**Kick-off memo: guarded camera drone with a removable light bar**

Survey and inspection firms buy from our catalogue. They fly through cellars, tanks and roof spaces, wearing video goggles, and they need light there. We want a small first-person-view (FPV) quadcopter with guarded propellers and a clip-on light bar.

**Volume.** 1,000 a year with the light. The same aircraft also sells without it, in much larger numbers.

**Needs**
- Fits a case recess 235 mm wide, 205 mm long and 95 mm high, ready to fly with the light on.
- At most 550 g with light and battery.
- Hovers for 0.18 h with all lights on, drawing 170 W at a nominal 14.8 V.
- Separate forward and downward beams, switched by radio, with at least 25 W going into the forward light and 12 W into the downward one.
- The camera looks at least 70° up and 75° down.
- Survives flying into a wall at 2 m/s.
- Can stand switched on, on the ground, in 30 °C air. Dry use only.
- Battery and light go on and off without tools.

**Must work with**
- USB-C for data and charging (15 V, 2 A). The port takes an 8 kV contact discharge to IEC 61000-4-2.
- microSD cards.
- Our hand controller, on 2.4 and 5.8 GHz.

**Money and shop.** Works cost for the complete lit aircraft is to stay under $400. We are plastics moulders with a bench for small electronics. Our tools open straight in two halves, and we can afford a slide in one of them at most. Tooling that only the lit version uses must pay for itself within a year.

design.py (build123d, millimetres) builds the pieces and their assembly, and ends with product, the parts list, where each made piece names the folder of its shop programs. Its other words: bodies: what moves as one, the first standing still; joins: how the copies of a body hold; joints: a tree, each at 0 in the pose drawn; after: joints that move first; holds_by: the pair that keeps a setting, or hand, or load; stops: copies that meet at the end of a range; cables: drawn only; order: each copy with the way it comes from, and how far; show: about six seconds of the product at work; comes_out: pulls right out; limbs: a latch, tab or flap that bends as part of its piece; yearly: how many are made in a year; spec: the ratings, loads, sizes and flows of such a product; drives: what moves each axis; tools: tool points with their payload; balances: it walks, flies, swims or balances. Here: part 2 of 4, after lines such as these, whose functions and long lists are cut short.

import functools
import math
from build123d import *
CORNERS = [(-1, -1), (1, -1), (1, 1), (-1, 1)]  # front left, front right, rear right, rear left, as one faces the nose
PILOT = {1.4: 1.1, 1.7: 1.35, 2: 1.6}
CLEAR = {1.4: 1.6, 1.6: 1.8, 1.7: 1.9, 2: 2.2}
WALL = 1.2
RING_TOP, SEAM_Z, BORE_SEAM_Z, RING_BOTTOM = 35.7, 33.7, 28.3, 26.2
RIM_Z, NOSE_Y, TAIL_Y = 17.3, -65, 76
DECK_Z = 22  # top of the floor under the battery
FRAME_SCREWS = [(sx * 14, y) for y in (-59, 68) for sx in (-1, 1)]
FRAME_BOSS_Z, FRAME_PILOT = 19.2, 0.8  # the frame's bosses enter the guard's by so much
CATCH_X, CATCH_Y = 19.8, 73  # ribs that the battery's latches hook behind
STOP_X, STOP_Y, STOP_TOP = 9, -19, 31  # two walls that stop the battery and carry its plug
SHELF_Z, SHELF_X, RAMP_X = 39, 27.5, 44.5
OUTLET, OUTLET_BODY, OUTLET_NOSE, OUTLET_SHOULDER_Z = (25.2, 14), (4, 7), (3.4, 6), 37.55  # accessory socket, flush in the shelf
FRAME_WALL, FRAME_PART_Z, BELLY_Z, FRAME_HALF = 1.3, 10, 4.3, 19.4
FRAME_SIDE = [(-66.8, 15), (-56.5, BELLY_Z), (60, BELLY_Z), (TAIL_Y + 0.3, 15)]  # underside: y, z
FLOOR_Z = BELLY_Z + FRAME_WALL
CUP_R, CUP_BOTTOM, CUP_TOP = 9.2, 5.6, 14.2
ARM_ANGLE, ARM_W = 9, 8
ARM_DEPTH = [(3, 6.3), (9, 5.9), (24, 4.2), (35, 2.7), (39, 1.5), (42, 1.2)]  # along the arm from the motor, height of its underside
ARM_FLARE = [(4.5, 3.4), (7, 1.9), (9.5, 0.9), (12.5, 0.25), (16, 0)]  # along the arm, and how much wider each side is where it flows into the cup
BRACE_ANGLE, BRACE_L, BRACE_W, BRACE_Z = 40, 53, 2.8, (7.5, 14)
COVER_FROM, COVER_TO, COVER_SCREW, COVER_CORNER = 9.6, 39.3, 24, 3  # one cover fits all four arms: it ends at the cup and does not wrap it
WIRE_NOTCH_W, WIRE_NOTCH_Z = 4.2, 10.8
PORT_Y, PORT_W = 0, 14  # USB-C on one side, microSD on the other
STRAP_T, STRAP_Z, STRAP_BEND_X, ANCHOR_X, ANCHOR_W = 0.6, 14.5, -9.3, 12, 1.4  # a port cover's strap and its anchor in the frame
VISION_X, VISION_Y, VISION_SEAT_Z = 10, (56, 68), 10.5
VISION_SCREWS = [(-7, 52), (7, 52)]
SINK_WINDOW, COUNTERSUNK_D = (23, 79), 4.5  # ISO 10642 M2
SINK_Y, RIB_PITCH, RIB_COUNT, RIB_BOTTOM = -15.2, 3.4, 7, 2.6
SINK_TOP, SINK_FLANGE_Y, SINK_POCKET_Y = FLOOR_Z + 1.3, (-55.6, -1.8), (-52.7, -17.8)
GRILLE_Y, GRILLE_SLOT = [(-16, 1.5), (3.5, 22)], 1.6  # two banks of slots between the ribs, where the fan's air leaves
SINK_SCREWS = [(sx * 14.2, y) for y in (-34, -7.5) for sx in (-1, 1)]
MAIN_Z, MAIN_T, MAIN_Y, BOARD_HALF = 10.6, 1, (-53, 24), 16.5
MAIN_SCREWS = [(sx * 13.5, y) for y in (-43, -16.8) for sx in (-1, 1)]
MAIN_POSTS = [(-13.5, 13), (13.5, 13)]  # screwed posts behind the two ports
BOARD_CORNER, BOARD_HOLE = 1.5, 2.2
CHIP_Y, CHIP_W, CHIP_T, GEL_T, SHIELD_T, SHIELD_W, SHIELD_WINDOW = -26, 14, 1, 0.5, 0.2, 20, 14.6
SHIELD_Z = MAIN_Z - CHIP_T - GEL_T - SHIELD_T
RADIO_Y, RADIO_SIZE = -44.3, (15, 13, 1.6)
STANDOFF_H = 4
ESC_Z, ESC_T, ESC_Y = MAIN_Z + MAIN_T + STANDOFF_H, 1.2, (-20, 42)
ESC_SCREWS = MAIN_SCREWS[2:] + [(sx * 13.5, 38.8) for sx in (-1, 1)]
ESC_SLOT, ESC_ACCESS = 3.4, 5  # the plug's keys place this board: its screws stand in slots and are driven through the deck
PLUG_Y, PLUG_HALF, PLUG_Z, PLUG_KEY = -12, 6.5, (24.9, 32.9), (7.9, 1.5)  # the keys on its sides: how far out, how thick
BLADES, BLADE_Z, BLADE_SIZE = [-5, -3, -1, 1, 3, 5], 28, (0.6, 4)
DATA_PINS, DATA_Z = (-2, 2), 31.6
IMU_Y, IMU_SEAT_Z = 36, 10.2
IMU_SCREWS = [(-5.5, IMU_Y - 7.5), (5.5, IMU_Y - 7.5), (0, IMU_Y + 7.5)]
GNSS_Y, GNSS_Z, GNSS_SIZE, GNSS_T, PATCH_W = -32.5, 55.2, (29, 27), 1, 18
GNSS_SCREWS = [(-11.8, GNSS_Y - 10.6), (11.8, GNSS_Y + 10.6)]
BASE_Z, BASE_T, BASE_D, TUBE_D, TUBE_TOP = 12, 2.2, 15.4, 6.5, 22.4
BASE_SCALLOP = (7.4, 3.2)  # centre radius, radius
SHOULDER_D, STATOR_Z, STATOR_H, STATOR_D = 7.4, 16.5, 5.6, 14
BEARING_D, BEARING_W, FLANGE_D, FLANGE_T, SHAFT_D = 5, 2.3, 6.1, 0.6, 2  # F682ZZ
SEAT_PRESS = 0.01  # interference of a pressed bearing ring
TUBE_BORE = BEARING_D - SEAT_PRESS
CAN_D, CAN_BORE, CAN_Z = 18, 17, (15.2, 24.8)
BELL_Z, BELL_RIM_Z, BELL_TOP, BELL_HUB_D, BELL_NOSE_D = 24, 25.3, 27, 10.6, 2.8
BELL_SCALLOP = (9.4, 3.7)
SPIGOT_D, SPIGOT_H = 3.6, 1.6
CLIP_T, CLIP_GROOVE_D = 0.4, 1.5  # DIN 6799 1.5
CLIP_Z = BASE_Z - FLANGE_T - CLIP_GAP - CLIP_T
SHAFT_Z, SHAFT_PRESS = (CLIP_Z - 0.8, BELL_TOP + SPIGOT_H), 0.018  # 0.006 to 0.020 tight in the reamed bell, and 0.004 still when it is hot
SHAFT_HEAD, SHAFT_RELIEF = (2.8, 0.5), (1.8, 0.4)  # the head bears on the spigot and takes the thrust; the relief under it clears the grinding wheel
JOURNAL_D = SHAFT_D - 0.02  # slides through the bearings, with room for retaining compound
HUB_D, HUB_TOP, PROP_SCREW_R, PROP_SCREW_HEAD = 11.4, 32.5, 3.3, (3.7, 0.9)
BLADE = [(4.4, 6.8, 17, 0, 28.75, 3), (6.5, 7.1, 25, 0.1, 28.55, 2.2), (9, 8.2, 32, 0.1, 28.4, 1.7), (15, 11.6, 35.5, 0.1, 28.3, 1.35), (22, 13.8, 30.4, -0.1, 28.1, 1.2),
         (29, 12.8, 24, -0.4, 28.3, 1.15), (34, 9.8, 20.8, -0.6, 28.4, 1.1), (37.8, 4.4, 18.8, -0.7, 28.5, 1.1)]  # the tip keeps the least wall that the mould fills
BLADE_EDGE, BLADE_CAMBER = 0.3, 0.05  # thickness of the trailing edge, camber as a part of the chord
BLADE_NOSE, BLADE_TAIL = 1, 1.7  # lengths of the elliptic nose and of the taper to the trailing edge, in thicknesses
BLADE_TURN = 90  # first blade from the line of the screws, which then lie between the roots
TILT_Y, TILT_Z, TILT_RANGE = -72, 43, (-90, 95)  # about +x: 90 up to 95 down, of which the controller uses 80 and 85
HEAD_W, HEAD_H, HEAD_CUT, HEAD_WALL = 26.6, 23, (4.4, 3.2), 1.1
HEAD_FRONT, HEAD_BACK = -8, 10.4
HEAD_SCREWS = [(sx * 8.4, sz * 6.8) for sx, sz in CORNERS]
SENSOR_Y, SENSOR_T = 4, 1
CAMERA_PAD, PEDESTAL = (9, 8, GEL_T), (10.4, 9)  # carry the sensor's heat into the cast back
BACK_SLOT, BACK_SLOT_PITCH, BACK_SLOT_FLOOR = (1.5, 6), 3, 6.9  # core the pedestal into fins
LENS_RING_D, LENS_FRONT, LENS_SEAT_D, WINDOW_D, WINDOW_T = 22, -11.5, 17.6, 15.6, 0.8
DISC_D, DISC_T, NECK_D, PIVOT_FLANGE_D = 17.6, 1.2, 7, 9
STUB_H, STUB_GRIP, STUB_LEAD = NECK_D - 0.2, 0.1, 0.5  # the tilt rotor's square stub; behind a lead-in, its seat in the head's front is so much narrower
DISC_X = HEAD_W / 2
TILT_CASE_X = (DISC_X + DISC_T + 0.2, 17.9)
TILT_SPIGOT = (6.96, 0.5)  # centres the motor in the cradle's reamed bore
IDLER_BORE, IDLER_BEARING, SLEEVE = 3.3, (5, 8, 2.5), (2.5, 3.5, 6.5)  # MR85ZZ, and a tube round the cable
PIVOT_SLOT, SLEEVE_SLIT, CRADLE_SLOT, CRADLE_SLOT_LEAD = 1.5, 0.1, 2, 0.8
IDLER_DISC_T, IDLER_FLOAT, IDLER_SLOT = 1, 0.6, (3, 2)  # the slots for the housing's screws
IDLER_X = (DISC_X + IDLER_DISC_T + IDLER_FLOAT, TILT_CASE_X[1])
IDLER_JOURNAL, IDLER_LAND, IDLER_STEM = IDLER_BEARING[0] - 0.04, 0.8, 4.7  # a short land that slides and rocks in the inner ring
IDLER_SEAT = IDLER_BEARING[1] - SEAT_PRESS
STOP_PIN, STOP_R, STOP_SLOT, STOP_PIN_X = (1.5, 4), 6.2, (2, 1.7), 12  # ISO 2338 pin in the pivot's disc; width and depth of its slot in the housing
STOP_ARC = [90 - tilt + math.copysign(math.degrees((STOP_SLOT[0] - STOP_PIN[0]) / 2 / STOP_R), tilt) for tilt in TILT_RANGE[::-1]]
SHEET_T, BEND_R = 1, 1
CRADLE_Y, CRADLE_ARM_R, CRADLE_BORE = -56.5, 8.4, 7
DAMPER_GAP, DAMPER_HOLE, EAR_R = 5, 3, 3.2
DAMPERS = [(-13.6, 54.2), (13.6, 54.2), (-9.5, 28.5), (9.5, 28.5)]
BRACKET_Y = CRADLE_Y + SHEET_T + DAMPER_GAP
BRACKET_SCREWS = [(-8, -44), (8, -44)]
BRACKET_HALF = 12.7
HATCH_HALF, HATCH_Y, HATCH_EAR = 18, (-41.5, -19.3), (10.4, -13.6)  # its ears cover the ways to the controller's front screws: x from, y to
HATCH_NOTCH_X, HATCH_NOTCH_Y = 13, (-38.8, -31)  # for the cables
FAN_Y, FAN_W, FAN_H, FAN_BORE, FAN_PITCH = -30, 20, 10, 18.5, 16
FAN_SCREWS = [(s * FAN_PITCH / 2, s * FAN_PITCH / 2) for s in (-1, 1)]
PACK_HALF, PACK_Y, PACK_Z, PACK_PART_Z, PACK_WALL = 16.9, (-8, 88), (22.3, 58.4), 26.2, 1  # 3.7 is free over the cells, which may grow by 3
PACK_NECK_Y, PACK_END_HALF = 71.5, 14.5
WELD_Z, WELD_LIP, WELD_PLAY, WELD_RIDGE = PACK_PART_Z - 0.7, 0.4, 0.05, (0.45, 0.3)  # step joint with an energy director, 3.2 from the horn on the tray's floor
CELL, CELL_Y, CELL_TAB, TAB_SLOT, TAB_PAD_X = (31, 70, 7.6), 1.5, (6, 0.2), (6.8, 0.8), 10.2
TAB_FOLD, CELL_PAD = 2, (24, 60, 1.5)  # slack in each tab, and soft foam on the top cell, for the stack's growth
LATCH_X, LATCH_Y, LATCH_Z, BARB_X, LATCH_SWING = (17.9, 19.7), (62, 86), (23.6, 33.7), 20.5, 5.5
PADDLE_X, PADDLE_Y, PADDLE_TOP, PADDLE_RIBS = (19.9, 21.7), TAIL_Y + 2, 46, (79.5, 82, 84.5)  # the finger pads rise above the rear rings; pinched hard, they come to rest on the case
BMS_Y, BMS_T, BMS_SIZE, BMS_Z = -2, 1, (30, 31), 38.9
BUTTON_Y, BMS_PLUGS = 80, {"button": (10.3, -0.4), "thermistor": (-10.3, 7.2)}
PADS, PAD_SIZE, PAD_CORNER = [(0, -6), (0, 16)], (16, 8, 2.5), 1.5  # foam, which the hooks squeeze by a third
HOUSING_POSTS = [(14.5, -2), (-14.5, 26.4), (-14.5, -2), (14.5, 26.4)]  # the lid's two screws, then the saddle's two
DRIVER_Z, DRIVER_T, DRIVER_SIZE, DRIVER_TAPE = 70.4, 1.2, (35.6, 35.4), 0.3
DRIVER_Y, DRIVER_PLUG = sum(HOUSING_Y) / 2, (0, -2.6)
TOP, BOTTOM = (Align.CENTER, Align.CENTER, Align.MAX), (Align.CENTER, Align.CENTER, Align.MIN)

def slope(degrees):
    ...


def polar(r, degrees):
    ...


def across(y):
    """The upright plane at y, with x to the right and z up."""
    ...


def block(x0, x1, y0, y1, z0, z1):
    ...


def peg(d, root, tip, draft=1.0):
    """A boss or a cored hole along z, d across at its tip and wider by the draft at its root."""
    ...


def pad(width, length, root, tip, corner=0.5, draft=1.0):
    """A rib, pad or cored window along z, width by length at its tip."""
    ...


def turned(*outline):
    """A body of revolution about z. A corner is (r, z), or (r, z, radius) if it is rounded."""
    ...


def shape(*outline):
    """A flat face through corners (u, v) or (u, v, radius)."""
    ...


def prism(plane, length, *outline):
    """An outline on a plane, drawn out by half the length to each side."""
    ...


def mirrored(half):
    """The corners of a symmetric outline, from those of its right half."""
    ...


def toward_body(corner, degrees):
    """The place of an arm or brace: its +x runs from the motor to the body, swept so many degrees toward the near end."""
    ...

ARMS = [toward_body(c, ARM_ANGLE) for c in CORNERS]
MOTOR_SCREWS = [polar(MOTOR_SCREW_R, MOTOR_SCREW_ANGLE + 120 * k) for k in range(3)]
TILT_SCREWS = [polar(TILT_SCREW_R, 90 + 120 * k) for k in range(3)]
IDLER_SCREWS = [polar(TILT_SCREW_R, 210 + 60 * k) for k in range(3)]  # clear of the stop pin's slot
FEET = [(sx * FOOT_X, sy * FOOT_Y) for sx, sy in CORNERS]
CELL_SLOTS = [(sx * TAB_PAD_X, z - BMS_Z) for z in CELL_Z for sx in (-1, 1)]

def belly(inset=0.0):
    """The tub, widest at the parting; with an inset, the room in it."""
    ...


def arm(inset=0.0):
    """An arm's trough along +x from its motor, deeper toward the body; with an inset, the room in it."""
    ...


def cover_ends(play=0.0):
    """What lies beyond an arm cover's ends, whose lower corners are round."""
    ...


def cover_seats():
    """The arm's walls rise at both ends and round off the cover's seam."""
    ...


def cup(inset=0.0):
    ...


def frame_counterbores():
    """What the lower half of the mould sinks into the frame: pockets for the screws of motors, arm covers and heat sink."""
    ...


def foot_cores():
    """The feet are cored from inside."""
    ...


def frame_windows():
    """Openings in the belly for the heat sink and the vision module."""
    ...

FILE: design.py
@functools.cache
def make_lower_frame():
    with BuildPart() as frame:
        add(belly())
        with Locations(*ARMS):
            add([arm(), cup(), cover_seats()])
        with Locations(*[toward_body(c, -BRACE_ANGLE) for c in CORNERS]):
            flank = [(BRACE_W / 2 - 0.2, BRACE_Z[0], 0.8), (BRACE_W / 2, FRAME_PART_Z), (BRACE_W / 2 - 0.2, BRACE_Z[1], 0.8)]
            add(prism(Plane.YZ.offset(BRACE_L / 2 + 4), BRACE_L - 4, *mirrored(flank)))
        with Locations(*FEET):
            add(turned((0, 0), (1, 0), (1.1, 0.6), (3, 0.6, 1), (3.8, 4), (4.3, FRAME_PART_Z), (0, FRAME_PART_Z)))
        with Locations(*ARMS), Locations((COVER_TO + 1.2, 0)):  # the covers' ends meet these pads
            add(pad(2, ARM_W - 0.5, FRAME_PART_Z - 1, RIM_Z - 0.3, 0.4, 0.6))
        add(belly(FRAME_WALL), mode=Mode.SUBTRACT)
        with Locations(*ARMS):
            add([arm(FRAME_WALL), cup(FRAME_WALL)], mode=Mode.SUBTRACT)
        add(foot_cores(), mode=Mode.SUBTRACT)
        with Locations(*ARMS):
            with Locations(*MOTOR_SCREWS):
                add(peg(5.5, CUP_BOTTOM + 1.2, BASE_Z))
                add(peg(CLEAR[1.6], CUP_BOTTOM, BASE_Z, 0), mode=Mode.SUBTRACT)
            add(peg(FLANGE_D + 0.4, BASE_Z, BASE_Z - FLANGE_T - 0.2), mode=Mode.SUBTRACT)
            with Locations((COVER_SCREW, 0)):
                add(pad(5, ARM_W - 2, ARM_DEPTH[2][1] + 0.9, FRAME_PART_Z, 1))
                add(peg(CLEAR[1.4], 2, FRAME_PART_Z, 0), mode=Mode.SUBTRACT)
            with Locations((CUP_R - 0.7, 0), (COVER_TO + 1.3, 0)):  # the motor's leads pass cup and tub
                add(pad(4, WIRE_NOTCH_W, RIM_Z + 1, WIRE_NOTCH_Z), mode=Mode.SUBTRACT)
        with Locations((-FRAME_HALF, PORT_Y), (FRAME_HALF, PORT_Y)):
            add(pad(4, PORT_W, RIM_Z + 1, FRAME_PART_Z, 0.3), mode=Mode.SUBTRACT)
        with Locations(*[(sx * FRAME_HALF, PORT_Y - sx * ANCHOR_X) for sx in (-1, 1)]):
            add(pad(4, ANCHOR_W + 0.05, RIM_Z + 1, STRAP_Z - 0.05, 0.3), mode=Mode.SUBTRACT)
        for (x, y), root in zip(FRAME_SCREWS, (8.7, 8.7, 10.9, 10.9)):
            with Locations((x, y)):
                add(prism(Plane.YZ, 8, (-4, root - 3 * math.copysign(1 if y < 0 else 0.66, y) - 0.6), (4, root + 3 * math.copysign(1 if y < 0 else 0.66, y) - 0.6), (4, 25), (-4, 25)) & peg(4, root - 4, FRAME_BOSS_Z, 0.6))
                add(peg(PILOT[2], FRAME_BOSS_Z, FRAME_BOSS_Z - 6.5, 0), mode=Mode.SUBTRACT)
        for places, top in ((ESC_SCREWS[2:], ESC_Z), (VISION_SCREWS, VISION_SEAT_Z), (MAIN_POSTS, MAIN_Z), (IMU_SCREWS, IMU_SEAT_Z)):
            with Locations(*places):
                add(peg(3.6, FLOOR_Z - 0.5, top, 0.6))
                add(peg(PILOT[1.7], top, max(top - 6, FLOOR_Z), 0), mode=Mode.SUBTRACT)
        add([frame_counterbores(), frame_windows()], mode=Mode.SUBTRACT)
    return frame.part


def cover_skin(inset=0.0):
    """An arm's lid along +x, which flares toward the cup and sweeps up into the body at its inner end."""
    flare = [(u, 0, more) for u, more in ARM_FLARE]
    run = [flare[-1], (COVER_TO - 6, 0, 0), (COVER_TO - 3.2, 0.4, 0), (COVER_TO - 1.3, 1.3, 0), (COVER_TO, 2.8, 0), (COVER_TO + 0.6 + inset, 2.9, 0)]
    with BuildPart() as lid:
        for rows in (flare, run):
            for u, rise, more in rows:
                with BuildSketch(Plane.YZ.offset(u)):
                    add(shape(*mirrored([(ARM_W / 2 + more - inset, FRAME_PART_Z - inset), (ARM_W / 2 + more - 0.25 - inset, CUP_TOP - 0.05 + rise - inset * (1 + 0.2 * rise), 1.6 - inset)])))
            loft(ruled=rows is run)
    return lid.part


@functools.cache
def make_arm_cover():
    with BuildPart() as cover:
        add(cover_skin())
        add(cover_skin(1), mode=Mode.SUBTRACT)
        add(cover_ends(0.08), mode=Mode.SUBTRACT)
        with Locations((COVER_SCREW, 0)):
            add(peg(2.7, CUP_TOP - 0.5, FRAME_PART_Z))
            add(peg(PILOT[1.4], FRAME_PART_Z, CUP_TOP - 0.9, 0), mode=Mode.SUBTRACT)
        with Locations(*[(u, sy * (ARM_W / 2 - 1.95)) for u in (COVER_FROM + 8, COVER_TO - 8) for sy in (-1, 1)]):  # lugs that enter the trough
            add(pad(3, 0.9, CUP_TOP - 0.5, FRAME_PART_Z - 1, 0.2, 0.6))
        with Locations(*[(u, sy * (ARM_W / 2 - 1.4)) for u in (COVER_FROM + 8, COVER_TO - 8) for sy in (-1, 1)]):
            add(pad(3, 1.2, CUP_TOP - 0.8, FRAME_PART_Z, 0.2, 0.6))
    return cover.part


PORT_H = RIM_Z - FRAME_PART_Z - 0.1
PULL_TAB = [(0.8, 0.2), (0.2, 0.2), (-0.4, 1.5), (-3, 1.9), (-3, 2.8), (0.2, 2.4), (1, 0.9)]  # from the flap's lower edge, and out from the wall
PULL_TAB_X = (1.5, 7)


@functools.cache
def make_port_cover():
    """A soft flap for a port's notch. It hangs by a strap on an anchor that the guard shuts in. z points out of the frame."""
    half, top = PORT_W / 2, PORT_H / 2
    strap_h = RIM_Z - 0.05 - STRAP_Z
    with BuildPart() as cover:
        add(pad(PORT_W + 2, PORT_H, 0, 1, 1))
        bead = [(half, 0), (half, -FRAME_WALL), (half + 0.35, -FRAME_WALL - 0.45), (half - 0.2, -FRAME_WALL - 1.1)]
        add(prism(Plane.XZ, PORT_H - 2, *mirrored(bead)))
        add(pad(PORT_W - 2.2, PORT_H, -FRAME_WALL - 1.2, 0), mode=Mode.SUBTRACT)
        add(prism(Plane.YZ.offset(sum(PULL_TAB_X) / 2), PULL_TAB_X[1] - PULL_TAB_X[0], *[(y - top, z) for y, z in PULL_TAB]))
        with Locations((0, top - strap_h / 2)):
            add(block(-ANCHOR_X - 1.4, -half, -strap_h / 2, strap_h / 2, 0, STRAP_T))
            with Locations((-ANCHOR_X, 0)):
                anchor = [(ANCHOR_W / 2, 0), (ANCHOR_W / 2, -FRAME_WALL - 0.05), (ANCHOR_W / 2 + 0.5, -FRAME_WALL - 0.15), (ANCHOR_W / 2 + 0.3, -FRAME_WALL - 1)]
                add(prism(Plane.XZ, strap_h, *mirrored(anchor)))
    return cover.part


SINK_BOSSES = [(MAIN_SCREWS, MAIN_Z), (SINK_SCREWS, FLOOR_Z + 3.2)]


def grille_slots(more=0.0):
    """The slots between the ribs, cored from inside."""
    with BuildPart() as slots:
        for y0, y1 in GRILLE_Y:
            with Locations((0, (y0 + y1) / 2)), GridLocations(RIB_PITCH, 0, RIB_COUNT - 1, 1):
                add(pad(GRILLE_SLOT + more, y1 - y0 + more, SINK_TOP + 0.1, BELLY_Z, 0.6, 3))
    return slots.part


def belly_sink_casting():
    """Ribs outside, which become a grille toward the rear; pedestals for processor and radio and the main board's bosses inside."""
    width, length = SINK_WINDOW
    with BuildPart() as sink:
        with Locations((0, sum(SINK_FLANGE_Y) / 2)):
            add(pad(2 * BOARD_HALF + 0.4, SINK_FLANGE_Y[1] - SINK_FLANGE_Y[0], FLOOR_Z, SINK_TOP, 2.5, 3))
        with Locations((0, SINK_Y + 0.8)):  # its rear edge rests on the frame's floor
            add(pad(width - 0.5, length + 0.6, FLOOR_Z, SINK_TOP, 1.8, 3))
        with Locations((0, SINK_Y)):
            add(pad(width - 0.5, length - 0.5, FLOOR_Z, BELLY_Z, 1.8, 3))
            with GridLocations(RIB_PITCH, 0, RIB_COUNT, 1):
                add(pad(1.3, length - 1.6, BELLY_Z, RIB_BOTTOM, 0.6, 8))
        with Locations((0, sum(SINK_POCKET_Y) / 2)):
            add(pad(width - 4, SINK_POCKET_Y[1] - SINK_POCKET_Y[0], SINK_TOP + 0.1, FLOOR_Z + 0.1, 1, 10), mode=Mode.SUBTRACT)
        add(grille_slots(), mode=Mode.SUBTRACT)
        with Locations((0, CHIP_Y)):
            add(pad(CHIP_W, CHIP_W, FLOOR_Z, SHIELD_Z + SHIELD_T, 1.5, 6))
        with Locations((0, RADIO_Y)):
            add(pad(RADIO_SIZE[0] - 1, RADIO_SIZE[1], FLOOR_Z, MAIN_Z - RADIO_SIZE[2] - GEL_T, 1.5, 6))
        for places, top in SINK_BOSSES:
            with Locations(*places):
                add(peg(4.2, FLOOR_Z + 0.05, top, 3))
    return sink.part


@functools.cache
def make_belly_sink():
    with BuildPart() as sink:
        add(belly_sink_casting())
        with Locations(*MAIN_SCREWS, *SINK_SCREWS):
            add(peg(2, FLOOR_Z, MAIN_Z, 0), mode=Mode.SUBTRACT)  # M2
    return sink.part


@functools.cache
def make_shield():
    """Folded can round the processor, whose window the heat sink's pedestal closes."""
    height = MAIN_Z - SHIELD_Z
    channel = mirrored([(SHIELD_W / 2, 0, 2 * SHIELD_T), (SHIELD_W / 2, height), (SHIELD_W / 2 - SHIELD_T, height), (SHIELD_W / 2 - SHIELD_T, SHIELD_T, SHIELD_T)])
    with BuildPart() as shield:
        for plane in (Plane.XZ, Plane.YZ):
            add(prism(plane, SHIELD_W - 2, *channel))
        with BuildSketch():
            RectangleRounded(SHIELD_WINDOW, SHIELD_WINDOW, 1.5)
        extrude(amount=SHIELD_T, mode=Mode.SUBTRACT)
    return shield.part


# Rotor motors and propellers
BASE_OUTLINE = [(TUBE_BORE / 2, BASE_Z), (BASE_D / 2 - 0.3, BASE_Z), (BASE_D / 2, BASE_Z + 0.3), (BASE_D / 2, BASE_Z + BASE_T), (SHOULDER_D / 2, BASE_Z + BASE_T),
                (SHOULDER_D / 2, STATOR_Z), (TUBE_D / 2 - 0.015, STATOR_Z), (TUBE_D / 2 - 0.015, TUBE_TOP - 0.2), (TUBE_D / 2 - 0.2, TUBE_TOP), (TUBE_BORE / 2, TUBE_TOP)]
BELL_NOSE_Z = TUBE_TOP + FLANGE_T
BELL_OUTLINE = [(SHAFT_D / 2, BELL_NOSE_Z), (BELL_NOSE_D / 2, BELL_NOSE_Z), (BELL_NOSE_D / 2, BELL_Z), (CAN_BORE / 2 - 0.2, BELL_Z), (CAN_BORE / 2 - 0.015, BELL_Z + 0.2),
                (CAN_BORE / 2 - 0.015, CAN_Z[1]), (CAN_D / 2, CAN_Z[1]), (CAN_D / 2, BELL_RIM_Z), (BELL_HUB_D / 2, BELL_TOP - 0.8), (BELL_HUB_D / 2, BELL_TOP),
                (SPIGOT_D / 2, BELL_TOP), (SPIGOT_D / 2, BELL_TOP + SPIGOT_H - 0.3), (SPIGOT_D / 2 - 0.3, BELL_TOP + SPIGOT_H), (SHAFT_D / 2, BELL_TOP + SPIGOT_H)]
PROP_SCREWS = [(-PROP_SCREW_R, 0), (PROP_SCREW_R, 0)]
BASE_SCALLOPS = [polar(BASE_SCALLOP[0], 120 * k) for k in range(3)]
BELL_SCALLOPS = [polar(BELL_SCALLOP[0], 90 + 120 * k) for k in range(3)]


@functools.cache
def make_motor_base():
    """Three lugs and the tube that carries stator and bearings."""
    with BuildPart() as base:
        add(turned(*BASE_OUTLINE))
        with BuildSketch(Plane.XY.offset(BASE_Z)):
            with Locations(*BASE_SCALLOPS):
                Circle(BASE_SCALLOP[1])
            with Locations(*MOTOR_SCREWS):
                Circle(1.6 / 2)  # M1.6
        extrude(amount=BASE_T, mode=Mode.SUBTRACT)
    return base.part


@functools.cache
def make_motor_bell():
    """Three spokes that carry the magnet ring, and the propeller's seat."""
    with BuildPart() as bell:
        add(turned(*BELL_OUTLINE))
        with BuildSketch(Plane.XY.offset(BELL_Z)):
            with Locations(*BELL_SCALLOPS):
                Circle(BELL_SCALLOP[1])
            with Locations(*PROP_SCREWS):
                Circle(2 / 2)  # M2
        extrude(amount=BELL_TOP - BELL_Z, mode=Mode.SUBTRACT)
    return bell.part


@functools.cache
def make_motor_shaft():
    """Ground for the bearings, a little larger where the bell is pressed on, and headed over the bell."""
    r, tight, (z0, z1), groove = JOURNAL_D / 2, (SHAFT_D + SHAFT_PRESS) / 2, SHAFT_Z, (CLIP_Z - 0.05, CLIP_Z + CLIP_T)
    head, top, relief, under = SHAFT_HEAD[0] / 2, z1 + SHAFT_HEAD[1], SHAFT_RELIEF[0] / 2, z1 - SHAFT_RELIEF[1]
    with BuildPart() as shaft:
        add(turned((0, z0), (r - 0.2, z0), (r, z0 + 0.2), (r, groove[0]), (CLIP_GROOVE_D / 2, groove[0]), (CLIP_GROOVE_D / 2, groove[1]), (r, groove[1]),
                   (r, BELL_Z - 0.3), (tight, BELL_Z), (tight, under), (relief, under), (relief, z1), (head, z1), (head, top), (0, top)))
    return shaft.part


@functools.cache
def make_stator():
    """Nine wound teeth."""
    with BuildPart() as stator:
        add(peg(STATOR_D, STATOR_Z, STATOR_Z + STATOR_H, 0))
        with BuildSketch(Plane.XY.offset(STATOR_Z)), PolarLocations(0, 9, 20):
            add(shape((4.1, -0.5), (6.3, -1.35), (6.4, -0.4), (7.2, -0.4), (7.2, 0.4), (6.4, 0.4), (6.3, 1.35), (4.1, 0.5)))
        extrude(amount=STATOR_H, mode=Mode.SUBTRACT)
        with PolarLocations(0, 9):
            add(prism(Plane.YZ.offset(5.3), 2, *mirrored([(1.4, STATOR_Z - 1.1, 1), (1.4, STATOR_Z + STATOR_H + 1.1, 1)])))
        add(peg(TUBE_D, CAN_Z[0], CAN_Z[1], 0), mode=Mode.SUBTRACT)
    return stator.part


@functools.cache
def make_magnet_ring():
    """Steel can with twelve magnets."""
    with BuildPart() as ring:
        add(turned((CAN_BORE / 2, CAN_Z[0]), (CAN_D / 2, CAN_Z[0]), (CAN_D / 2, CAN_Z[1]), (CAN_BORE / 2, CAN_Z[1])))
        with BuildSketch(Plane.XY.offset(STATOR_Z - 0.4)), PolarLocations(STATOR_D / 2 + 0.9, 12):
            Rectangle(1.4, 3.4)
        extrude(amount=STATOR_H + 0.8)
    return ring.part


@functools.cache
def make_inner_ring(bore, width):
    with BuildPart() as ring:
        Cylinder(bore / 2 + 0.45, width, align=BOTTOM)
        Hole(bore / 2)
    return ring.part

@functools.cache
def make_outer_ring(bore, outside, width, flange=0.0):
    """A ball bearing's outer ring with its two shields, on z = 0."""
    with BuildPart() as ring:
        Cylinder(outside / 2, width, align=BOTTOM)
        if flange:
            Cylinder(flange / 2, FLANGE_T, align=BOTTOM)
        with Locations((0, 0, 0), (0, 0, width)):
            Cylinder(outside / 2 - 0.4, 0.3, mode=Mode.SUBTRACT)
        Hole(bore / 2 + 0.47)
    return ring.part


@functools.cache
def make_lens_window():
    with BuildPart() as window:
        Cylinder(WINDOW_D / 2, WINDOW_T, align=BOTTOM)
    return window.part


@functools.cache
def make_clip():
    with BuildPart() as clip:  # DIN 6799 1.5
        with BuildSketch():
            Circle(2)
            Circle(CLIP_GROOVE_D / 2, mode=Mode.SUBTRACT)
            with Locations((1.5, 0)):
                Rectangle(3, 1.3, mode=Mode.SUBTRACT)
        extrude(amount=CLIP_T)
    return clip.part


def blade_point(row, s, side):
    """A point of a blade's aerofoil, from the trailing edge (s = -1) to the round nose (1): side 1 its back, -1 its face, 0 its camber line."""
    radius, chord, angle, sweep, height, thick = row
    run, rise = polar(chord / 2, angle)
    nose, tail = (1 - (1 - min(max(reach, 0) * chord / (2 * length * thick), 1)) ** 2 for reach, length in ((1 - s, BLADE_NOSE), (1 + s, BLADE_TAIL)))
    depth = math.sqrt(nose) * (BLADE_EDGE + (thick - BLADE_EDGE) * tail)
    return Vector(radius, sweep + s * run, height + s * rise + BLADE_CAMBER * chord * (1 - s * s) + side * depth * chord / (4 * run))


def blade():
    sections, steps = [], range(-12, 13)
    stations = [1 - 2 * (math.sin(k / 10) / math.sin(steps[-1] / 10)) ** 2 for k in steps]  # closer together at the two edges
    for row in BLADE:
        foil = [blade_point(row, s, math.copysign(1, k)) for k, s in zip(steps, stations)]
        sections.append(Wire([Edge.make_spline(foil, parameters=[float(k) for k in steps]), Edge.make_line(foil[-1], foil[0])]))
    return Solid.make_loft(sections)


def three_blades(solid, hand):
    """A blade's solid at the three places round the hub. Hand 1 turns anticlockwise, seen from above."""
    solid = solid if hand > 0 else solid.mirror(Plane.XZ)
    return [solid.rotate(Axis.Z, BLADE_TURN + 120 * k) for k in range(3)]


@functools.cache
def propeller(hand):
    with BuildPart() as prop:
        add(turned((0, BELL_TOP), (HUB_D / 2 + 0.05, BELL_TOP), (HUB_D / 2, HUB_TOP, 0.6), (0, HUB_TOP)))
        add(three_blades(blade(), hand))
        add(peg(SPIGOT_D + 0.05, BELL_TOP, HUB_TOP - 1.4, 0.5), mode=Mode.SUBTRACT)
        with Locations(*PROP_SCREWS):
            add(peg(CLEAR[2] - 0.1, BELL_TOP, HUB_TOP, 0), mode=Mode.SUBTRACT)
    return prop.part


def make_propeller_ccw():
    return propeller(1)


def make_propeller_cw():
    return propeller(-1)


# Camera head, tilt drive and mount
def head_section(y, inset, shrink=(0, 0), cut=HEAD_CUT, corner=3.0):
    """The head's eight-sided outline at y."""
    u, v = HEAD_W / 2 - inset - shrink[0], HEAD_H / 2 - inset - shrink[1]
    a, b, r = cut[0] - 0.6 * inset, cut[1] - 0.5 * inset, corner - inset
    return across(y) * shape(*mirrored([(u - a, -v, r), (u, -v + b, r), (u, v - b, r), (u - a, v, r)]))


def head_front_skin(inset=0.0):
    with BuildPart() as skin:
        loft([head_section(inset, inset), head_section(-5 + 0.4 * inset, inset, (0.1, 0.1)), head_section(HEAD_FRONT + inset, inset, (2, 0.4), (6.4, 6.4), 8)], ruled=True)
    return skin.part


def head_back_skin(inset=0.0):
    with BuildPart() as skin:
        loft([head_section(-inset, inset), head_section(7.6 - 0.4 * inset, inset, (0.22 + 0.2 * inset,) * 2), head_section(HEAD_BACK - inset, inset, (1, 2.6), (2.6, 1.6), 2)], ruled=True)
    return skin.part


def head_necks():
    """Seats in the seam: square for the motor's rotor, which the front grips without backlash, round for the idler, which its stop pin keys."""
    flank = [(NECK_D / 2, STUB_H / 2), (0, NECK_D / 2), *[(-depth, (STUB_H - STUB_GRIP) / 2) for depth in (STUB_LEAD, NECK_D / 2)]]
    with BuildPart() as necks:
        add(prism(Plane.YZ.offset(DISC_X - 0.5), 3, *flank, *[(y, -z) for y, z in reversed(flank)]))
        with Locations(Plane.YZ):
            add(peg(NECK_D, -DISC_X - 1, -DISC_X + 2, 0))
            add(peg(PIVOT_FLANGE_D + 0.4, -PIVOT_START - DISC_T, PIVOT_START + DISC_T, 0))  # flat seats for their flanges
            with Locations((0, STOP_R)):
                add(peg(STOP_PIN[0] + 0.04, -DISC_X - 1, -DISC_X + 2, 0))
    return necks.part


def head_counterbores():
    """What the outer half of the die sinks into the back: the screws' counterbores and the slots between its fins."""
    with BuildPart() as pockets:
        with Locations(across(0)):
            with Locations(*HEAD_SCREWS):
                add(peg(2.9, -HEAD_BACK - 1, -SENSOR_Y - SENSOR_T - WALL, 3))
            with GridLocations(BACK_SLOT_PITCH, 0, 3, 1):
                add(pad(*BACK_SLOT, -HEAD_BACK - 1, -BACK_SLOT_FLOOR, 0.6, 3))
    return pockets.part


@functools.cache
def make_camera_front():
    with BuildPart() as front:
        add(head_front_skin())
        add(head_front_skin(HEAD_WALL), mode=Mode.SUBTRACT)
        add([head_front_skin(HEAD_WALL / 2) & across(0) * Pos(x, z) * peg(2.9, -HEAD_FRONT, 0.1, 0.6) for x, z in HEAD_SCREWS])
        with Locations(across(0)):
            add(peg(LENS_SEAT_D, -HEAD_FRONT - 0.5, -HEAD_FRONT + 1.6, 0))  # collar for the lens ring
            add(peg(LENS_SEAT_D - 2.2, -HEAD_FRONT - 2, -HEAD_FRONT + 1.6, 0), mode=Mode.SUBTRACT)
            with Locations(*HEAD_SCREWS):
                add(peg(2.82, 0.2, -SENSOR_Y, 0.6))
                add(peg(PILOT[1.4], -SENSOR_Y, 0.5, 0), mode=Mode.SUBTRACT)
        add(head_necks(), mode=Mode.SUBTRACT)
    return front.part


def camera_back_casting():
    """The back is the camera's heat sink: a finned pedestal presses a gel pad on the sensor's board."""
    with BuildPart() as back:
        add(head_back_skin())
        add(head_back_skin(HEAD_WALL), mode=Mode.SUBTRACT)
        add([head_back_skin(HEAD_WALL / 2) & across(0) * Pos(x, z) * peg(4.9, -HEAD_BACK, -SENSOR_Y - SENSOR_T, 3) for x, z in HEAD_SCREWS])
        with Locations(across(0)):
            add(pad(*PEDESTAL, HEAD_WALL / 2 - HEAD_BACK, -SENSOR_Y - SENSOR_T - GEL_T, 1.5, 3))
        add([head_necks(), head_counterbores()], mode=Mode.SUBTRACT)
    return back.part


@functools.cache
def make_camera_back():
    with BuildPart() as back:
        add(camera_back_casting())
        with Locations(across(0)), Locations(*HEAD_SCREWS):
            add(peg(CLEAR[1.4], -HEAD_BACK, 0, 0), mode=Mode.SUBTRACT)
    return back.part


LENS_RING_L = HEAD_FRONT - LENS_FRONT
LENS_RING_OUTLINE = [(LENS_SEAT_D / 2 + 0.05, 0), (LENS_RING_D / 2, 0), (LENS_RING_D / 2, LENS_RING_L - 1.2), (LENS_RING_D / 2 - 1, LENS_RING_L), (WINDOW_D / 2 + 0.05, LENS_RING_L),
                     (WINDOW_D / 2 + 0.05, LENS_RING_L - WINDOW_T - 0.1), (WINDOW_D / 2 - 0.7, LENS_RING_L - WINDOW_T - 0.1), (WINDOW_D / 2 - 0.7, 1.7), (LENS_SEAT_D / 2 + 0.05, 1.7)]


@functools.cache
def make_lens_ring():
    with BuildPart() as ring:
        add(turned(*LENS_RING_OUTLINE))
    return ring.part


@functools.cache
def make_camera_module():
    """Sensor board, lens holder and wide-angle lens."""
    with BuildPart() as module:
        with BuildSketch(across(SENSOR_Y + SENSOR_T)):
            RectangleRounded(20.6, 17.4, 2.2)
            with Locations(*HEAD_SCREWS):
                Circle(CLEAR[1.4] / 2, mode=Mode.SUBTRACT)
        extrude(amount=SENSOR_T)
        with Locations(across(0)):
            add(turned((0, -SENSOR_Y), (7, -SENSOR_Y), (7, -1), (6, -1), (6, 6), (6.8, 6), (6.8, 9.4), (4.5, 9.4), (2.5, 10.2, 6), (0, 10.2)))
    return module.part


PIVOT_START = DISC_X - HEAD_WALL - 0.1 - DISC_T
LAND_X = [IDLER_X[0] + (IDLER_BEARING[2] + way * IDLER_LAND) / 2 for way in (-1, 1)]
PIVOT_OUTLINE = [(IDLER_BORE / 2, PIVOT_START), (PIVOT_FLANGE_D / 2, PIVOT_START), (PIVOT_FLANGE_D / 2, PIVOT_START + DISC_T - 0.05), (NECK_D / 2, PIVOT_START + DISC_T - 0.05),
                 (NECK_D / 2, DISC_X), (DISC_D / 2, DISC_X), (DISC_D / 2, DISC_X + IDLER_DISC_T), (IDLER_STEM / 2, DISC_X + IDLER_DISC_T), (IDLER_STEM / 2, LAND_X[0]),
                 (IDLER_JOURNAL / 2, LAND_X[0]), (IDLER_JOURNAL / 2, LAND_X[1]), (IDLER_JOURNAL / 2 - 0.3, LAND_X[1] + 0.3), (IDLER_BORE / 2, LAND_X[1] + 0.3)]


@functools.cache
def make_idler_pivot():
    """Hollow for the camera's cable, which is laid in through a slot that faces the tail; z runs outward along the tilt axis."""
    with BuildPart() as pivot:
        add(turned(*PIVOT_OUTLINE))
        with Locations((0, STOP_R)):
            add(peg(STOP_PIN[0] - SEAT_PRESS, DISC_X, DISC_X + IDLER_DISC_T, 0), mode=Mode.SUBTRACT)
        with BuildSketch(Plane.XY.offset(PIVOT_START)):
            Rectangle(DISC_D, PIVOT_SLOT, align=(Align.MAX, Align.CENTER))
        extrude(amount=PIVOT_OUTLINE[-1][1] - PIVOT_START, mode=Mode.SUBTRACT)
    return pivot.part


@functools.cache
def make_stop_pin():
    with BuildPart() as pin:  # ISO 2338
        Cylinder(STOP_PIN[0] / 2, STOP_PIN[1], align=BOTTOM)
        chamfer(pin.edges().filter_by(GeomType.CIRCLE), 0.1)
    return pin.part


@functools.cache
def make_cable_sleeve():
    """Lines the pivot's bore, shuts its slot and stands out of both its ends. Its own slit lies opposite that slot, and the bore squeezes it shut."""
    bore, outside, length = SLEEVE
    with BuildPart() as sleeve, Locations((0, 0, (PIVOT_START + PIVOT_OUTLINE[-1][1]) / 2)):
        Cylinder(outside / 2, length)
        Cylinder(bore / 2, length, mode=Mode.SUBTRACT)
        Box(outside, SLEEVE_SLIT, length, align=(Align.MIN, Align.CENTER, Align.CENTER), mode=Mode.SUBTRACT)
    return sleeve.part


@functools.cache
def make_idler_housing():
    (z0, z1), seat, width = IDLER_X, IDLER_SEAT, IDLER_BEARING[2]
    with BuildPart() as housing:
        add(turned((seat / 2, z0 + 0.2), (seat / 2 + 0.2, z0), (DISC_D / 2 - 0.3, z0), (DISC_D / 2, z0 + 0.3), (DISC_D / 2, z1), (CRADLE_BORE / 2, z1), (CRADLE_BORE / 2, z0 + width), (seat / 2, z0 + width)))
        with Locations(*IDLER_SCREWS):
            add(peg(1.6, z0, z1, 0), mode=Mode.SUBTRACT)  # M1.6
        with BuildSketch(Plane.XY.offset(z0)):  # the slot's ends are the tilt's stops
            SlotArc(Edge.make_circle(STOP_R, Plane.XY, *STOP_ARC), STOP_SLOT[0])
        extrude(amount=STOP_SLOT[1], mode=Mode.SUBTRACT)
    return housing.part


@functools.cache
def make_tilt_stator():
    with BuildPart() as case:
        (r, length), (z0, z1) = (TILT_SPIGOT[0] / 2, TILT_SPIGOT[1]), TILT_CASE_X
        add(turned((1.5, z0), (DISC_D / 2, z0), (DISC_D / 2, z1), (r, z1), (r, z1 + length - 0.15), (r - 0.15, z1 + length), (1.5, z1 + length)))
        with Locations(*TILT_SCREWS):
            add(peg(1.6, TILT_CASE_X[1], TILT_CASE_X[0] + 0.4, 0), mode=Mode.SUBTRACT)
    return case.part


@functools.cache
def make_tilt_rotor():
    with BuildPart() as rotor:
        add(peg(DISC_D, DISC_X, DISC_X + DISC_T, 0))
        add(peg(2.95, DISC_X, TILT_CASE_X[1] - 0.2, 0))
        add(peg(PIVOT_FLANGE_D, PIVOT_START, PIVOT_START + DISC_T - 0.05, 0))
        with Locations((0, 0, DISC_X)):
            Box(NECK_D, STUB_H, DISC_X - PIVOT_START, align=TOP)
    return rotor.part


def damper_plate(bottom):
    """The outline that cradle and bracket share: an ear for each damper."""
    (x1, z1), (x0, z0) = DAMPERS[1], DAMPERS[3]
    half = [(x0 + EAR_R, bottom, EAR_R - 0.2) if bottom > DECK_Z + 2 else (x0 + EAR_R, bottom), (x0 + EAR_R, TILT_Z - CRADLE_ARM_R), (x1 + EAR_R, TILT_Z - CRADLE_ARM_R),
            (x1 + EAR_R, z1 + EAR_R, EAR_R - 0.2)]
    with BuildSketch() as plate:
        add(shape(*mirrored(half)))
        with Locations(*DAMPERS):
            Circle(DAMPER_HOLE / 2, mode=Mode.SUBTRACT)
        with Locations((0, TILT_Z)):
            RectangleRounded(18, 12, 3, mode=Mode.SUBTRACT)
    return plate.sketch


def cradle_slot():
    """From the idler arm's bore to its tip, with a flared mouth: the arm slides on over the camera's lead."""
    half, flare = CRADLE_SLOT / 2, CRADLE_SLOT_LEAD
    side = [(half - CRADLE_BORE / 2, half), (flare - CRADLE_ARM_R, half), (-CRADLE_ARM_R, half + flare)]
    return shape(*side, *[(u, -v) for u, v in reversed(side)])


@functools.cache
def make_cradle():
    """A bent fork that carries tilt motor and idler."""
    x, back = TILT_CASE_X[1], CRADLE_Y + SHEET_T
    with BuildPart() as cradle:
        fork = [(x + SHEET_T, back, BEND_R + SHEET_T), (x + SHEET_T, TILT_Y), (x, TILT_Y), (x, CRADLE_Y, BEND_R)]
        add(prism(Plane.XY.offset(TILT_Z), 2 * CRADLE_ARM_R, *mirrored(fork)))
        add(block(-12, 12, CRADLE_Y, back, 0, 70), mode=Mode.SUBTRACT)
        with BuildSketch(across(back)):
            add(damper_plate(DAMPERS[3][1] - EAR_R))
        extrude(amount=SHEET_T)
        for side in (x, -x - SHEET_T):
            with BuildSketch(Plane.YZ.offset(side)), Locations((TILT_Y, TILT_Z)):
                Circle(CRADLE_ARM_R)
            extrude(amount=SHEET_T)
        with BuildSketch(Plane.YZ), Locations((TILT_Y, TILT_Z)):
            Circle(CRADLE_BORE / 2)
            with Locations(*TILT_SCREWS):
                Circle(CLEAR[1.6] / 2)
        extrude(amount=x + SHEET_T, mode=Mode.SUBTRACT)
        with BuildSketch(Plane.YZ), Locations((TILT_Y, TILT_Z)):  # the idler's housing finds its place on the pivot before its screws are tightened
            Circle(CRADLE_BORE / 2)
            with Locations(*IDLER_SCREWS):
                SlotOverall(*IDLER_SLOT)
            add(cradle_slot())
        extrude(amount=-x - SHEET_T, mode=Mode.SUBTRACT)
    return cradle.part


def bracket_foot():
    """The bracket's foot from its bend rearward, which covers the hatch."""
    (y0, y1), (n0, n1), (ear_x, ear_y) = HATCH_Y, HATCH_NOTCH_Y, HATCH_EAR
    half = [(BRACKET_HALF, BRACKET_Y + BEND_R + SHEET_T), (BRACKET_HALF, y0, 1), (HATCH_HALF, y0, 1), (HATCH_HALF, n0, 1), (HATCH_NOTCH_X, n0, 1), (HATCH_NOTCH_X, n1, 1), (HATCH_HALF, n1, 1),
            (HATCH_HALF, ear_y, 1), (ear_x, ear_y, 1), (ear_x, y1, 0.5)]
    with BuildSketch() as foot:
        add(shape(*mirrored(half)))
        with Locations((0, FAN_Y)):
            Circle(FAN_BORE / 2, mode=Mode.SUBTRACT)
        with Locations(*BRACKET_SCREWS, *[(x, FAN_Y + y) for x, y in FAN_SCREWS]):
            Circle(CLEAR[1.7] / 2, mode=Mode.SUBTRACT)
    return foot.sketch


@functools.cache
def make_camera_bracket():
    """An angle on the deck, from which the cradle hangs on its dampers."""
    rise, heel = DECK_Z + BEND_R + SHEET_T, BRACKET_Y + BEND_R + SHEET_T + 0.5
    with BuildPart() as bracket:
        add(prism(Plane.YZ, 2 * BRACKET_HALF, (BRACKET_Y, rise + 0.5), (BRACKET_Y, DECK_Z, BEND_R + SHEET_T), (heel, DECK_Z), (heel, DECK_Z + SHEET_T),
                  (BRACKET_Y + SHEET_T, DECK_Z + SHEET_T, BEND_R), (BRACKET_Y + SHEET_T, rise + 0.5)))
        with BuildSketch(across(BRACKET_Y + SHEET_T)):
            add(damper_plate(rise))
        extrude(amount=SHEET_T)
        with BuildSketch(Plane.XY.offset(DECK_Z)):
            add(bracket_foot())
        extrude(amount=SHEET_T)
    return bracket.part


@functools.cache
def make_fan():
    """Frame, struts, hub and five blades."""
    with BuildPart() as fan:
        with BuildSketch():
            RectangleRounded(FAN_W, FAN_W, 1.5)
            Circle(FAN_BORE / 2, mode=Mode.SUBTRACT)
            with Locations(*FAN_SCREWS):
                Circle(PILOT[1.7] / 2, mode=Mode.SUBTRACT)
        extrude(amount=FAN_H)
        add(peg(10, 0, FAN_H - 0.5, 0))
        with PolarLocations(FAN_BORE / 2 - 2, 3, 30):
            Box(5, 1, 1, align=BOTTOM)
        with PolarLocations(0, 5):
            add(prism(Plane.YZ.offset(6.2), 4.4, (-2.6, 2), (-2, 2), (2.6, FAN_H - 1), (2, FAN_H - 1)))
    return fan.part


@functools.cache
def make_damper():
    """A hollow silicone ball with a button at each end, centred on its origin."""
    a, b = DAMPER_GAP / 2, DAMPER_GAP / 2 + SHEET_T
    side = [(0.8, b + 1.2), (1.7, b + 1.2), (2.2, b), (DAMPER_HOLE / 2, b), (DAMPER_HOLE / 2, a), (2.2, a), (3.3, 0, 4)]
    with BuildPart() as damper:
        add(turned(*side, *[(r, -z) for r, z in side[-2::-1]]))
    return damper.part


# Battery
def pack_outline(less):
    """The case seen from above, so much inside its widest line."""
    return shape(*mirrored([(PACK_HALF - less, PACK_Y[0] + less, 2 - 0.5 * less), (PACK_HALF - less, PACK_NECK_Y - 0.15 * less, 6), (PACK_END_HALF - 0.87 * less, PACK_Y[1] - less, 4 - 0.8 * less)]))


def pack_skin(side, inset=0.0):
    """The deep lid (side 1) or the shallow tray (-1) of the battery's case; with an inset, the room in it."""
    end = PACK_Z[side > 0] - side * inset
    with BuildPart() as skin:
        for z in (PACK_PART_Z - side * inset, end - side * (1.5 - 0.6 * inset), end):
            with BuildSketch(Plane.XY.offset(z)):
                add(pack_outline(inset + (z - PACK_PART_Z) * side * slope(0.6) + (1.2 - 0.55 * inset) * (z == end)))
        loft(ruled=True)
    return skin.part


def pack_plate(z0, z1, less0, less1):
    """A plate of the case's outline between two heights, each so much inside the widest line."""
    with BuildPart() as plate:
        for z, less in ((z0, less0), (z1, less1)):
            with BuildSketch(Plane.XY.offset(z)):
                add(pack_outline(less))
        loft(ruled=True)
    return plate.part


def pack_mouth(side):
    """The notch in the front wall of lid (side 1) or tray (-1); together they locate the socket."""
    with BuildPart() as mouth:
        with Locations((0, PACK_Y[0] + 0.5)):
            add(pad(2 * PLUG_HALF + 0.1, 3, PACK_PART_Z - side * 1.5, PLUG_Z[side > 0] + side * 0.05, 0.3, 0.5))
    return mouth.part


def board_guides(root, tip):
    """Ribs that hold the protection board upright."""
    with BuildPart() as guides:
        with Locations(*[(sx * (PACK_HALF - 1.7), y) for sx in (-1, 1) for y in (BMS_Y - 0.7, BMS_Y + BMS_T + 0.7)]):
            add(pad(2.2, 0.95, root, tip, 0.2, 0.6))
    return guides.part


def paddle_outline(less):
    """A latch's finger pad with its three ribs, from the front of its outer face round to the front of its inner one."""
    x0, x1 = PADDLE_X[0] + less, PADDLE_X[1] - less
    ribs = [p for y in PADDLE_RIBS for p in ((x1, y - 0.9), (x1 + 0.6, y - 0.35), (x1 + 0.6, y + 0.35), (x1, y + 0.9))]
    return [(x1, PADDLE_Y + less), *ribs, (x1, LATCH_Y[1] - less), (x0, LATCH_Y[1] - less), (x0, PADDLE_Y + less)]


def latch_outline(sx, less, barb, root=True):
    """A latch seen from above: root, spring arm, barb and finger pad."""
    (x0, x1), y0 = LATCH_X, LATCH_Y[0]
    start = [(PACK_HALF - 0.8, y0 - less), (PACK_HALF - 0.8, y0 - 6 + less)] if root else [(x0 + less, y0 - 1.6 + less)]
    latch = [*start, (x1 - less, y0 - 1.6 + less), (x1 - less, CATCH_Y - 3.9), (barb, CATCH_Y - 0.7), (barb, CATCH_Y - 0.1 - less), (x1 - less, CATCH_Y - 0.1 - less), (x1 - less, TAIL_Y + 0.3),
             *paddle_outline(less)[:-1], (PADDLE_X[0] + less, PADDLE_Y + 1), (x0 + 0.2 + less, TAIL_Y + 1), (x0 + less, y0 - less)]
    return shape(*[(sx * x, y) for x, y in latch])


@functools.cache
def make_battery_tray():
    """A shallow floor, on which the horn bears. Its rim has the ledge for the weld and a lip outside it."""
    with BuildPart() as tray:
        add(pack_skin(-1))
        add([pack_skin(-1, PACK_WALL), pack_plate(WELD_Z, PACK_PART_Z, WELD_LIP + 0.02, WELD_LIP), pack_mouth(-1)], mode=Mode.SUBTRACT)
        add(board_guides(PACK_Z[0], WELD_Z) & pack_skin(-1, PACK_WALL / 2))
    return tray.part


def weld_tongue():
    """The lid's tongue, and under it the ridge that melts into the tray's ledge."""
    outer, (width, height) = WELD_LIP + WELD_PLAY, WELD_RIDGE
    middle = (outer + PACK_WALL) / 2
    with BuildPart() as tongue:
        add([pack_plate(WELD_Z, PACK_PART_Z, outer + 0.02, outer), pack_plate(WELD_Z - height, WELD_Z, middle - 0.03, middle - width / 2)])
        add([pack_plate(WELD_Z, PACK_PART_Z, PACK_WALL - 0.02, PACK_WALL), pack_plate(WELD_Z - height, WELD_Z, middle + 0.03, middle + width / 2)], mode=Mode.SUBTRACT)
    return tongue.part


@functools.cache
def make_battery_lid():
    with BuildPart() as lid:
        add(pack_skin(1))
        for sx in (-1, 1):
            for z, less, barb, root in ((LATCH_Z[0], 0.04, BARB_X - 0.6, False), (LATCH_Z[1], 0.08, BARB_X - 0.1, True)):  # below and above the seam
                with BuildSketch(Plane.XY.offset(PACK_PART_Z)):
                    add(latch_outline(sx, 0, BARB_X, root))
                with BuildSketch(Plane.XY.offset(z)):
                    add(latch_outline(sx, less, barb, root))
                loft(ruled=True)
            for z, less in ((LATCH_Z[1], 0.08), (PADDLE_TOP, 0.2)):
                with BuildSketch(Plane.XY.offset(z)):
                    add(shape(*[(sx * x, y) for x, y in paddle_outline(less)]))
            loft(ruled=True)
        add(pack_skin(1, PACK_WALL), mode=Mode.SUBTRACT)
        add(weld_tongue())
        add(pack_mouth(1), mode=Mode.SUBTRACT)
        add(board_guides(PACK_Z[1], PACK_Z[1] - 8.6) & pack_skin(1, PACK_WALL / 2))
        with Locations((0, BUTTON_Y)):
            add(peg(6.4, PACK_Z[1] - 2, PACK_Z[1], 0), mode=Mode.SUBTRACT)
    return lid.part


@functools.cache
def make_cell():
    (width, t), low, tip = CELL_TAB, -TAB_SLOT[1] / 2, BMS_Y - CELL_Y - 0.4
    tab = [(0, low), (-0.6, low), (-1.2, low + TAB_FOLD - 0.8), (-1.8, low), (tip, low), (tip, low + t), (-1.95, low + t), (-1.2, low + TAB_FOLD), (-0.45, low + t), (0, low + t)]
    with BuildPart() as cell:
        with BuildSketch(Plane.XZ):
            RectangleRounded(CELL[0], CELL[2], 1.8)
        extrude(amount=-CELL[1])
        add([prism(Plane.YZ.offset(sx * TAB_PAD_X), width, *tab) for sx in (-1, 1)])  # folded tabs, trimmed after soldering
    return cell.part


@functools.cache
def make_cell_pad():
    with BuildPart() as foam:
        with BuildSketch():
            RectangleRounded(*CELL_PAD[:2], PAD_CORNER)
        extrude(amount=CELL_PAD[2])
    return foam.part


@functools.cache
def make_battery_button():
    with BuildPart() as button:
        Box(16, 9, 2.5, align=TOP)
        Cylinder(3, PACK_WALL + 0.2, align=BOTTOM)
    return button.part


CONTACTS = [(x, BLADE_Z, *BLADE_SIZE) for x in BLADES] + [(x, DATA_Z, BLADE_SIZE[0], BLADE_SIZE[0]) for x in DATA_PINS]  # x, z, width, height


@functools.cache
def make_battery_socket():
    """Six sprung power contacts and two for data, each behind a funnel; it stands on the protection board's front face."""
    face = PACK_Y[0] + 0.2
    with BuildPart() as socket:
        add(block(-PLUG_HALF, PLUG_HALF, face, BMS_Y, *PLUG_Z))
        for x, z, width, height in CONTACTS:
            with Locations(across(face)), Locations((x, z)):
                add([pad(width + 0.3, height + 0.4, 0, -0.6, 0.05, 26), pad(width + 0.3, height + 0.4, 0, face - BMS_Y + 1, 0.05, 0)], mode=Mode.SUBTRACT)
    return socket.part


@functools.cache
def make_battery_plug():
    """Pointed blades on a riser, which stands on the motor controller. Its two keys lie in slots of the guard, which place it fore and aft and take the battery's push and pull."""
    (key_x, key_t), foot, tip = PLUG_KEY, ESC_Z + ESC_T, BMS_Y - 1.5
    with BuildPart() as plug:
        add(block(-PLUG_HALF, PLUG_HALF, PLUG_Y - 2.5, PLUG_Y + 2.5, foot, PLUG_Z[1]))
        add(block(-PLUG_HALF, PLUG_HALF, PLUG_Y, PACK_Y[0] - 0.1, *PLUG_Z))
        add(prism(Plane.YZ, 2 * key_x, *[(PLUG_Y + u, z) for u, z in mirrored([(key_t / 2, foot + 2), (key_t / 2, STOP_TOP), (key_t / 2 - 0.6, STOP_TOP + 1.8)])]))
        for x, z, width, height in CONTACTS:
            add(block(x - width / 2, x + width / 2, PACK_Y[0] - 0.1, tip - 0.6, z - height / 2, z + height / 2))
            with Locations(across(tip - 0.6)), Locations((x, z)):
                add(pad(width - 0.4, height - 0.4, 0, -0.6, 0.02, 18))
    return plug.part


@functools.cache
def make_supply_socket():
    """Keyed two-pole socket with sunk contacts. It stands in the guard's collar, and the shell holds its shoulder down."""
    with BuildPart() as socket:
        add(pad(*OUTLET_BODY, RING_BOTTOM + WALL, OUTLET_SHOULDER_Z, 0.4, 0))
        add(pad(*OUTLET_NOSE, OUTLET_SHOULDER_Z, SHELF_Z, 0.5, 0))
        add(supply_tongue(), mode=Mode.SUBTRACT)
    return socket.part


def supply_tongue():
    """The part of the plug that enters the socket; one corner is cut off as the key."""
    u, v = OUTLET_NOSE[0] / 2 - 0.6, OUTLET_NOSE[1] / 2 - 0.6
    return prism(Plane.XY.offset(SHELF_Z - 2.5), 5, (-u, -v), (u, -v), (u, v - 0.8), (u - 0.8, v), (-u, v))


@functools.cache
def make_supply_plug():
    with BuildPart() as plug:
        add(supply_tongue())
        add(pad(*OUTLET_NOSE, SHELF_Z, SHELF_Z + 8, 0.5, 0))
        add(pad(OUTLET_NOSE[0], OUTLET_NOSE[1] + 1, SHELF_Z + 6.8, SHELF_Z + 8, 0.5, 0))  # finger grip
    return plug.part


# Boards and bought modules
def board(width, length, thickness, holes=(), middle=0.0, slots=(), slot=TAB_SLOT, turn=0):
    with BuildPart() as bare:
        with BuildSketch():
            with Locations((0, middle)):
                RectangleRounded(width, length, BOARD_CORNER)
            if holes:
                with Locations(*holes):
                    Circle(BOARD_HOLE / 2, mode=Mode.SUBTRACT)
            if slots:
                with Locations(*slots):
                    SlotOverall(*slot, rotation=turn, mode=Mode.SUBTRACT)
        extrude(amount=thickness)
    return bare.part


@functools.cache
def make_main_board():
    return board(2 * BOARD_HALF, MAIN_Y[1] - MAIN_Y[0], MAIN_T, MAIN_SCREWS + MAIN_POSTS, middle=sum(MAIN_Y) / 2)


@functools.cache
def make_port_socket(width, depth, height, tongue=0.0):
    """A socket on z = 0, whose mouth lies at x = 0 and looks toward +x."""
    with BuildPart() as socket:
        add(block(-depth, 0, -width / 2, width / 2, 0, height))
        add(block(1 - depth, 1, 0.3 - width / 2, width / 2 - 0.3, 0.3, height - 0.3), mode=Mode.SUBTRACT)
        if tongue:
            add(block(0.5 - depth, -0.7, -tongue / 2, tongue / 2, height / 2 - 0.35, height / 2 + 0.35))
    return socket.part


@functools.cache
def make_motor_controller():
    return board(2 * BOARD_HALF, ESC_Y[1] - ESC_Y[0], ESC_T, middle=sum(ESC_Y) / 2, slots=ESC_SCREWS, slot=(ESC_SLOT, BOARD_HOLE), turn=90)

@functools.cache
def make_satellite_board():
    return board(*GNSS_SIZE, GNSS_T, GNSS_SCREWS, middle=GNSS_Y)


@functools.cache
def make_protection_board():
    return board(*BMS_SIZE, BMS_T, slots=CELL_SLOTS)


@functools.cache
def make_light_driver():
    return board(*DRIVER_SIZE, DRIVER_T, HOUSING_POSTS[:2], middle=DRIVER_Y)


@functools.cache
def make_slab(width, length, height):
    """A chip, patch, foil or pad, on z = 0."""
    with BuildPart() as slab:
        with BuildSketch():
            RectangleRounded(width, length, min(width, length) / 16)
        extrude(amount=height)
    return slab.part


@functools.cache
def make_standoff():
    with BuildPart() as standoff:  # M2, male and female
        with BuildSketch():
            RegularPolygon(1.75, 6, major_radius=False)
        extrude(amount=STANDOFF_H)
        add(peg(2, 0, -4, 0))
        add(peg(2, STANDOFF_H, 0.6, 0), mode=Mode.SUBTRACT)
    return standoff.part


@functools.cache
def make_inertial_module():
    with BuildPart() as module:
        with BuildSketch():
            with Locations((0, IMU_Y)):
                RectangleRounded(14, 14, 1.5)
            with Locations(*IMU_SCREWS):
                Circle(2.4)
                Circle(CLEAR[1.7] / 2, mode=Mode.SUBTRACT)
        extrude(amount=1)
        with Locations((0, IMU_Y, 1)):
            Box(11, 10.5, 1, align=BOTTOM)
            Box(11, 10.5, 5, align=TOP)
    return module.part


@functools.cache
def make_vision_module():
    """Two fisheye cameras that look down and back, and the rangefinder ahead of them."""
    (y0, y1), (knee, low), (tail, high) = VISION_Y, *FRAME_SIDE[2:]
    lean = math.degrees(math.atan2(high - low, tail - knee))
    with BuildPart() as module:
        add(prism(Plane.YZ, 2 * VISION_X, (y0, low), (knee, low), (y1, low + (y1 - knee) * slope(lean)), (y1, VISION_SEAT_Z + 3.5), (y0, VISION_SEAT_Z + 3.5)))
        fillet(module.edges().filter_by(Axis.Z), 1.5)
        add(block(-VISION_X, VISION_X, VISION_SCREWS[0][1] - 2.5, y0 + 2, VISION_SEAT_Z, VISION_SEAT_Z + 1))
        with Locations(*VISION_SCREWS):
            add(peg(CLEAR[1.7], VISION_SEAT_Z, VISION_SEAT_Z + 1, 0), mode=Mode.SUBTRACT)
        with Locations(Location((0, knee, low), (lean, 0, 0))), Locations((-6, 4.6), (6, 4.6)):
            add(turned((0, 0.5), (3, 0.5), (3, -0.4), (1.4, -1.3, 2.5), (0, -1.3)))
        with Locations((0, y0 + 2, low)):
            add(pad(6, 2.6, 0.5, -0.4, 1.2))
    return module.part


@functools.cache
def make_screw(d, length, head, height, drive="cross"):
    """A pan head or socket screw; its shank points to -z from the face that bears."""
    with BuildPart() as screw:
        add(turned((0, -length), (0.38 * d, -length), (d / 2, -length + 0.12 * d), (d / 2, 0), (head / 2, 0), (head / 2, height, 0.2 if drive == "hex" else 0.55 * height), (0, height)))
        with BuildSketch(Plane.XY.offset(height)):
            if drive == "hex":
                RegularPolygon(0.375 * d, 6, major_radius=False)
            else:
                Rectangle(0.55 * head, 0.22 * d)
                Rectangle(0.22 * d, 0.55 * head)
        extrude(amount=-0.55 * height, mode=Mode.SUBTRACT)
    return screw.part


@functools.cache
def make_countersunk_screw(d, length, head):
    """Its shank points to -z from the head's flat top."""
    with BuildPart() as screw:
        add(turned((0, -length), (0.4 * d, -length), (d / 2, -length + 0.1 * d), (d / 2, (d - head) / 2), (head / 2, 0), (0, 0)))
        with BuildSketch():
            RegularPolygon(0.325 * d, 6, major_radius=False)
        extrude(amount=-0.4 * d, mode=Mode.SUBTRACT)
    return screw.part
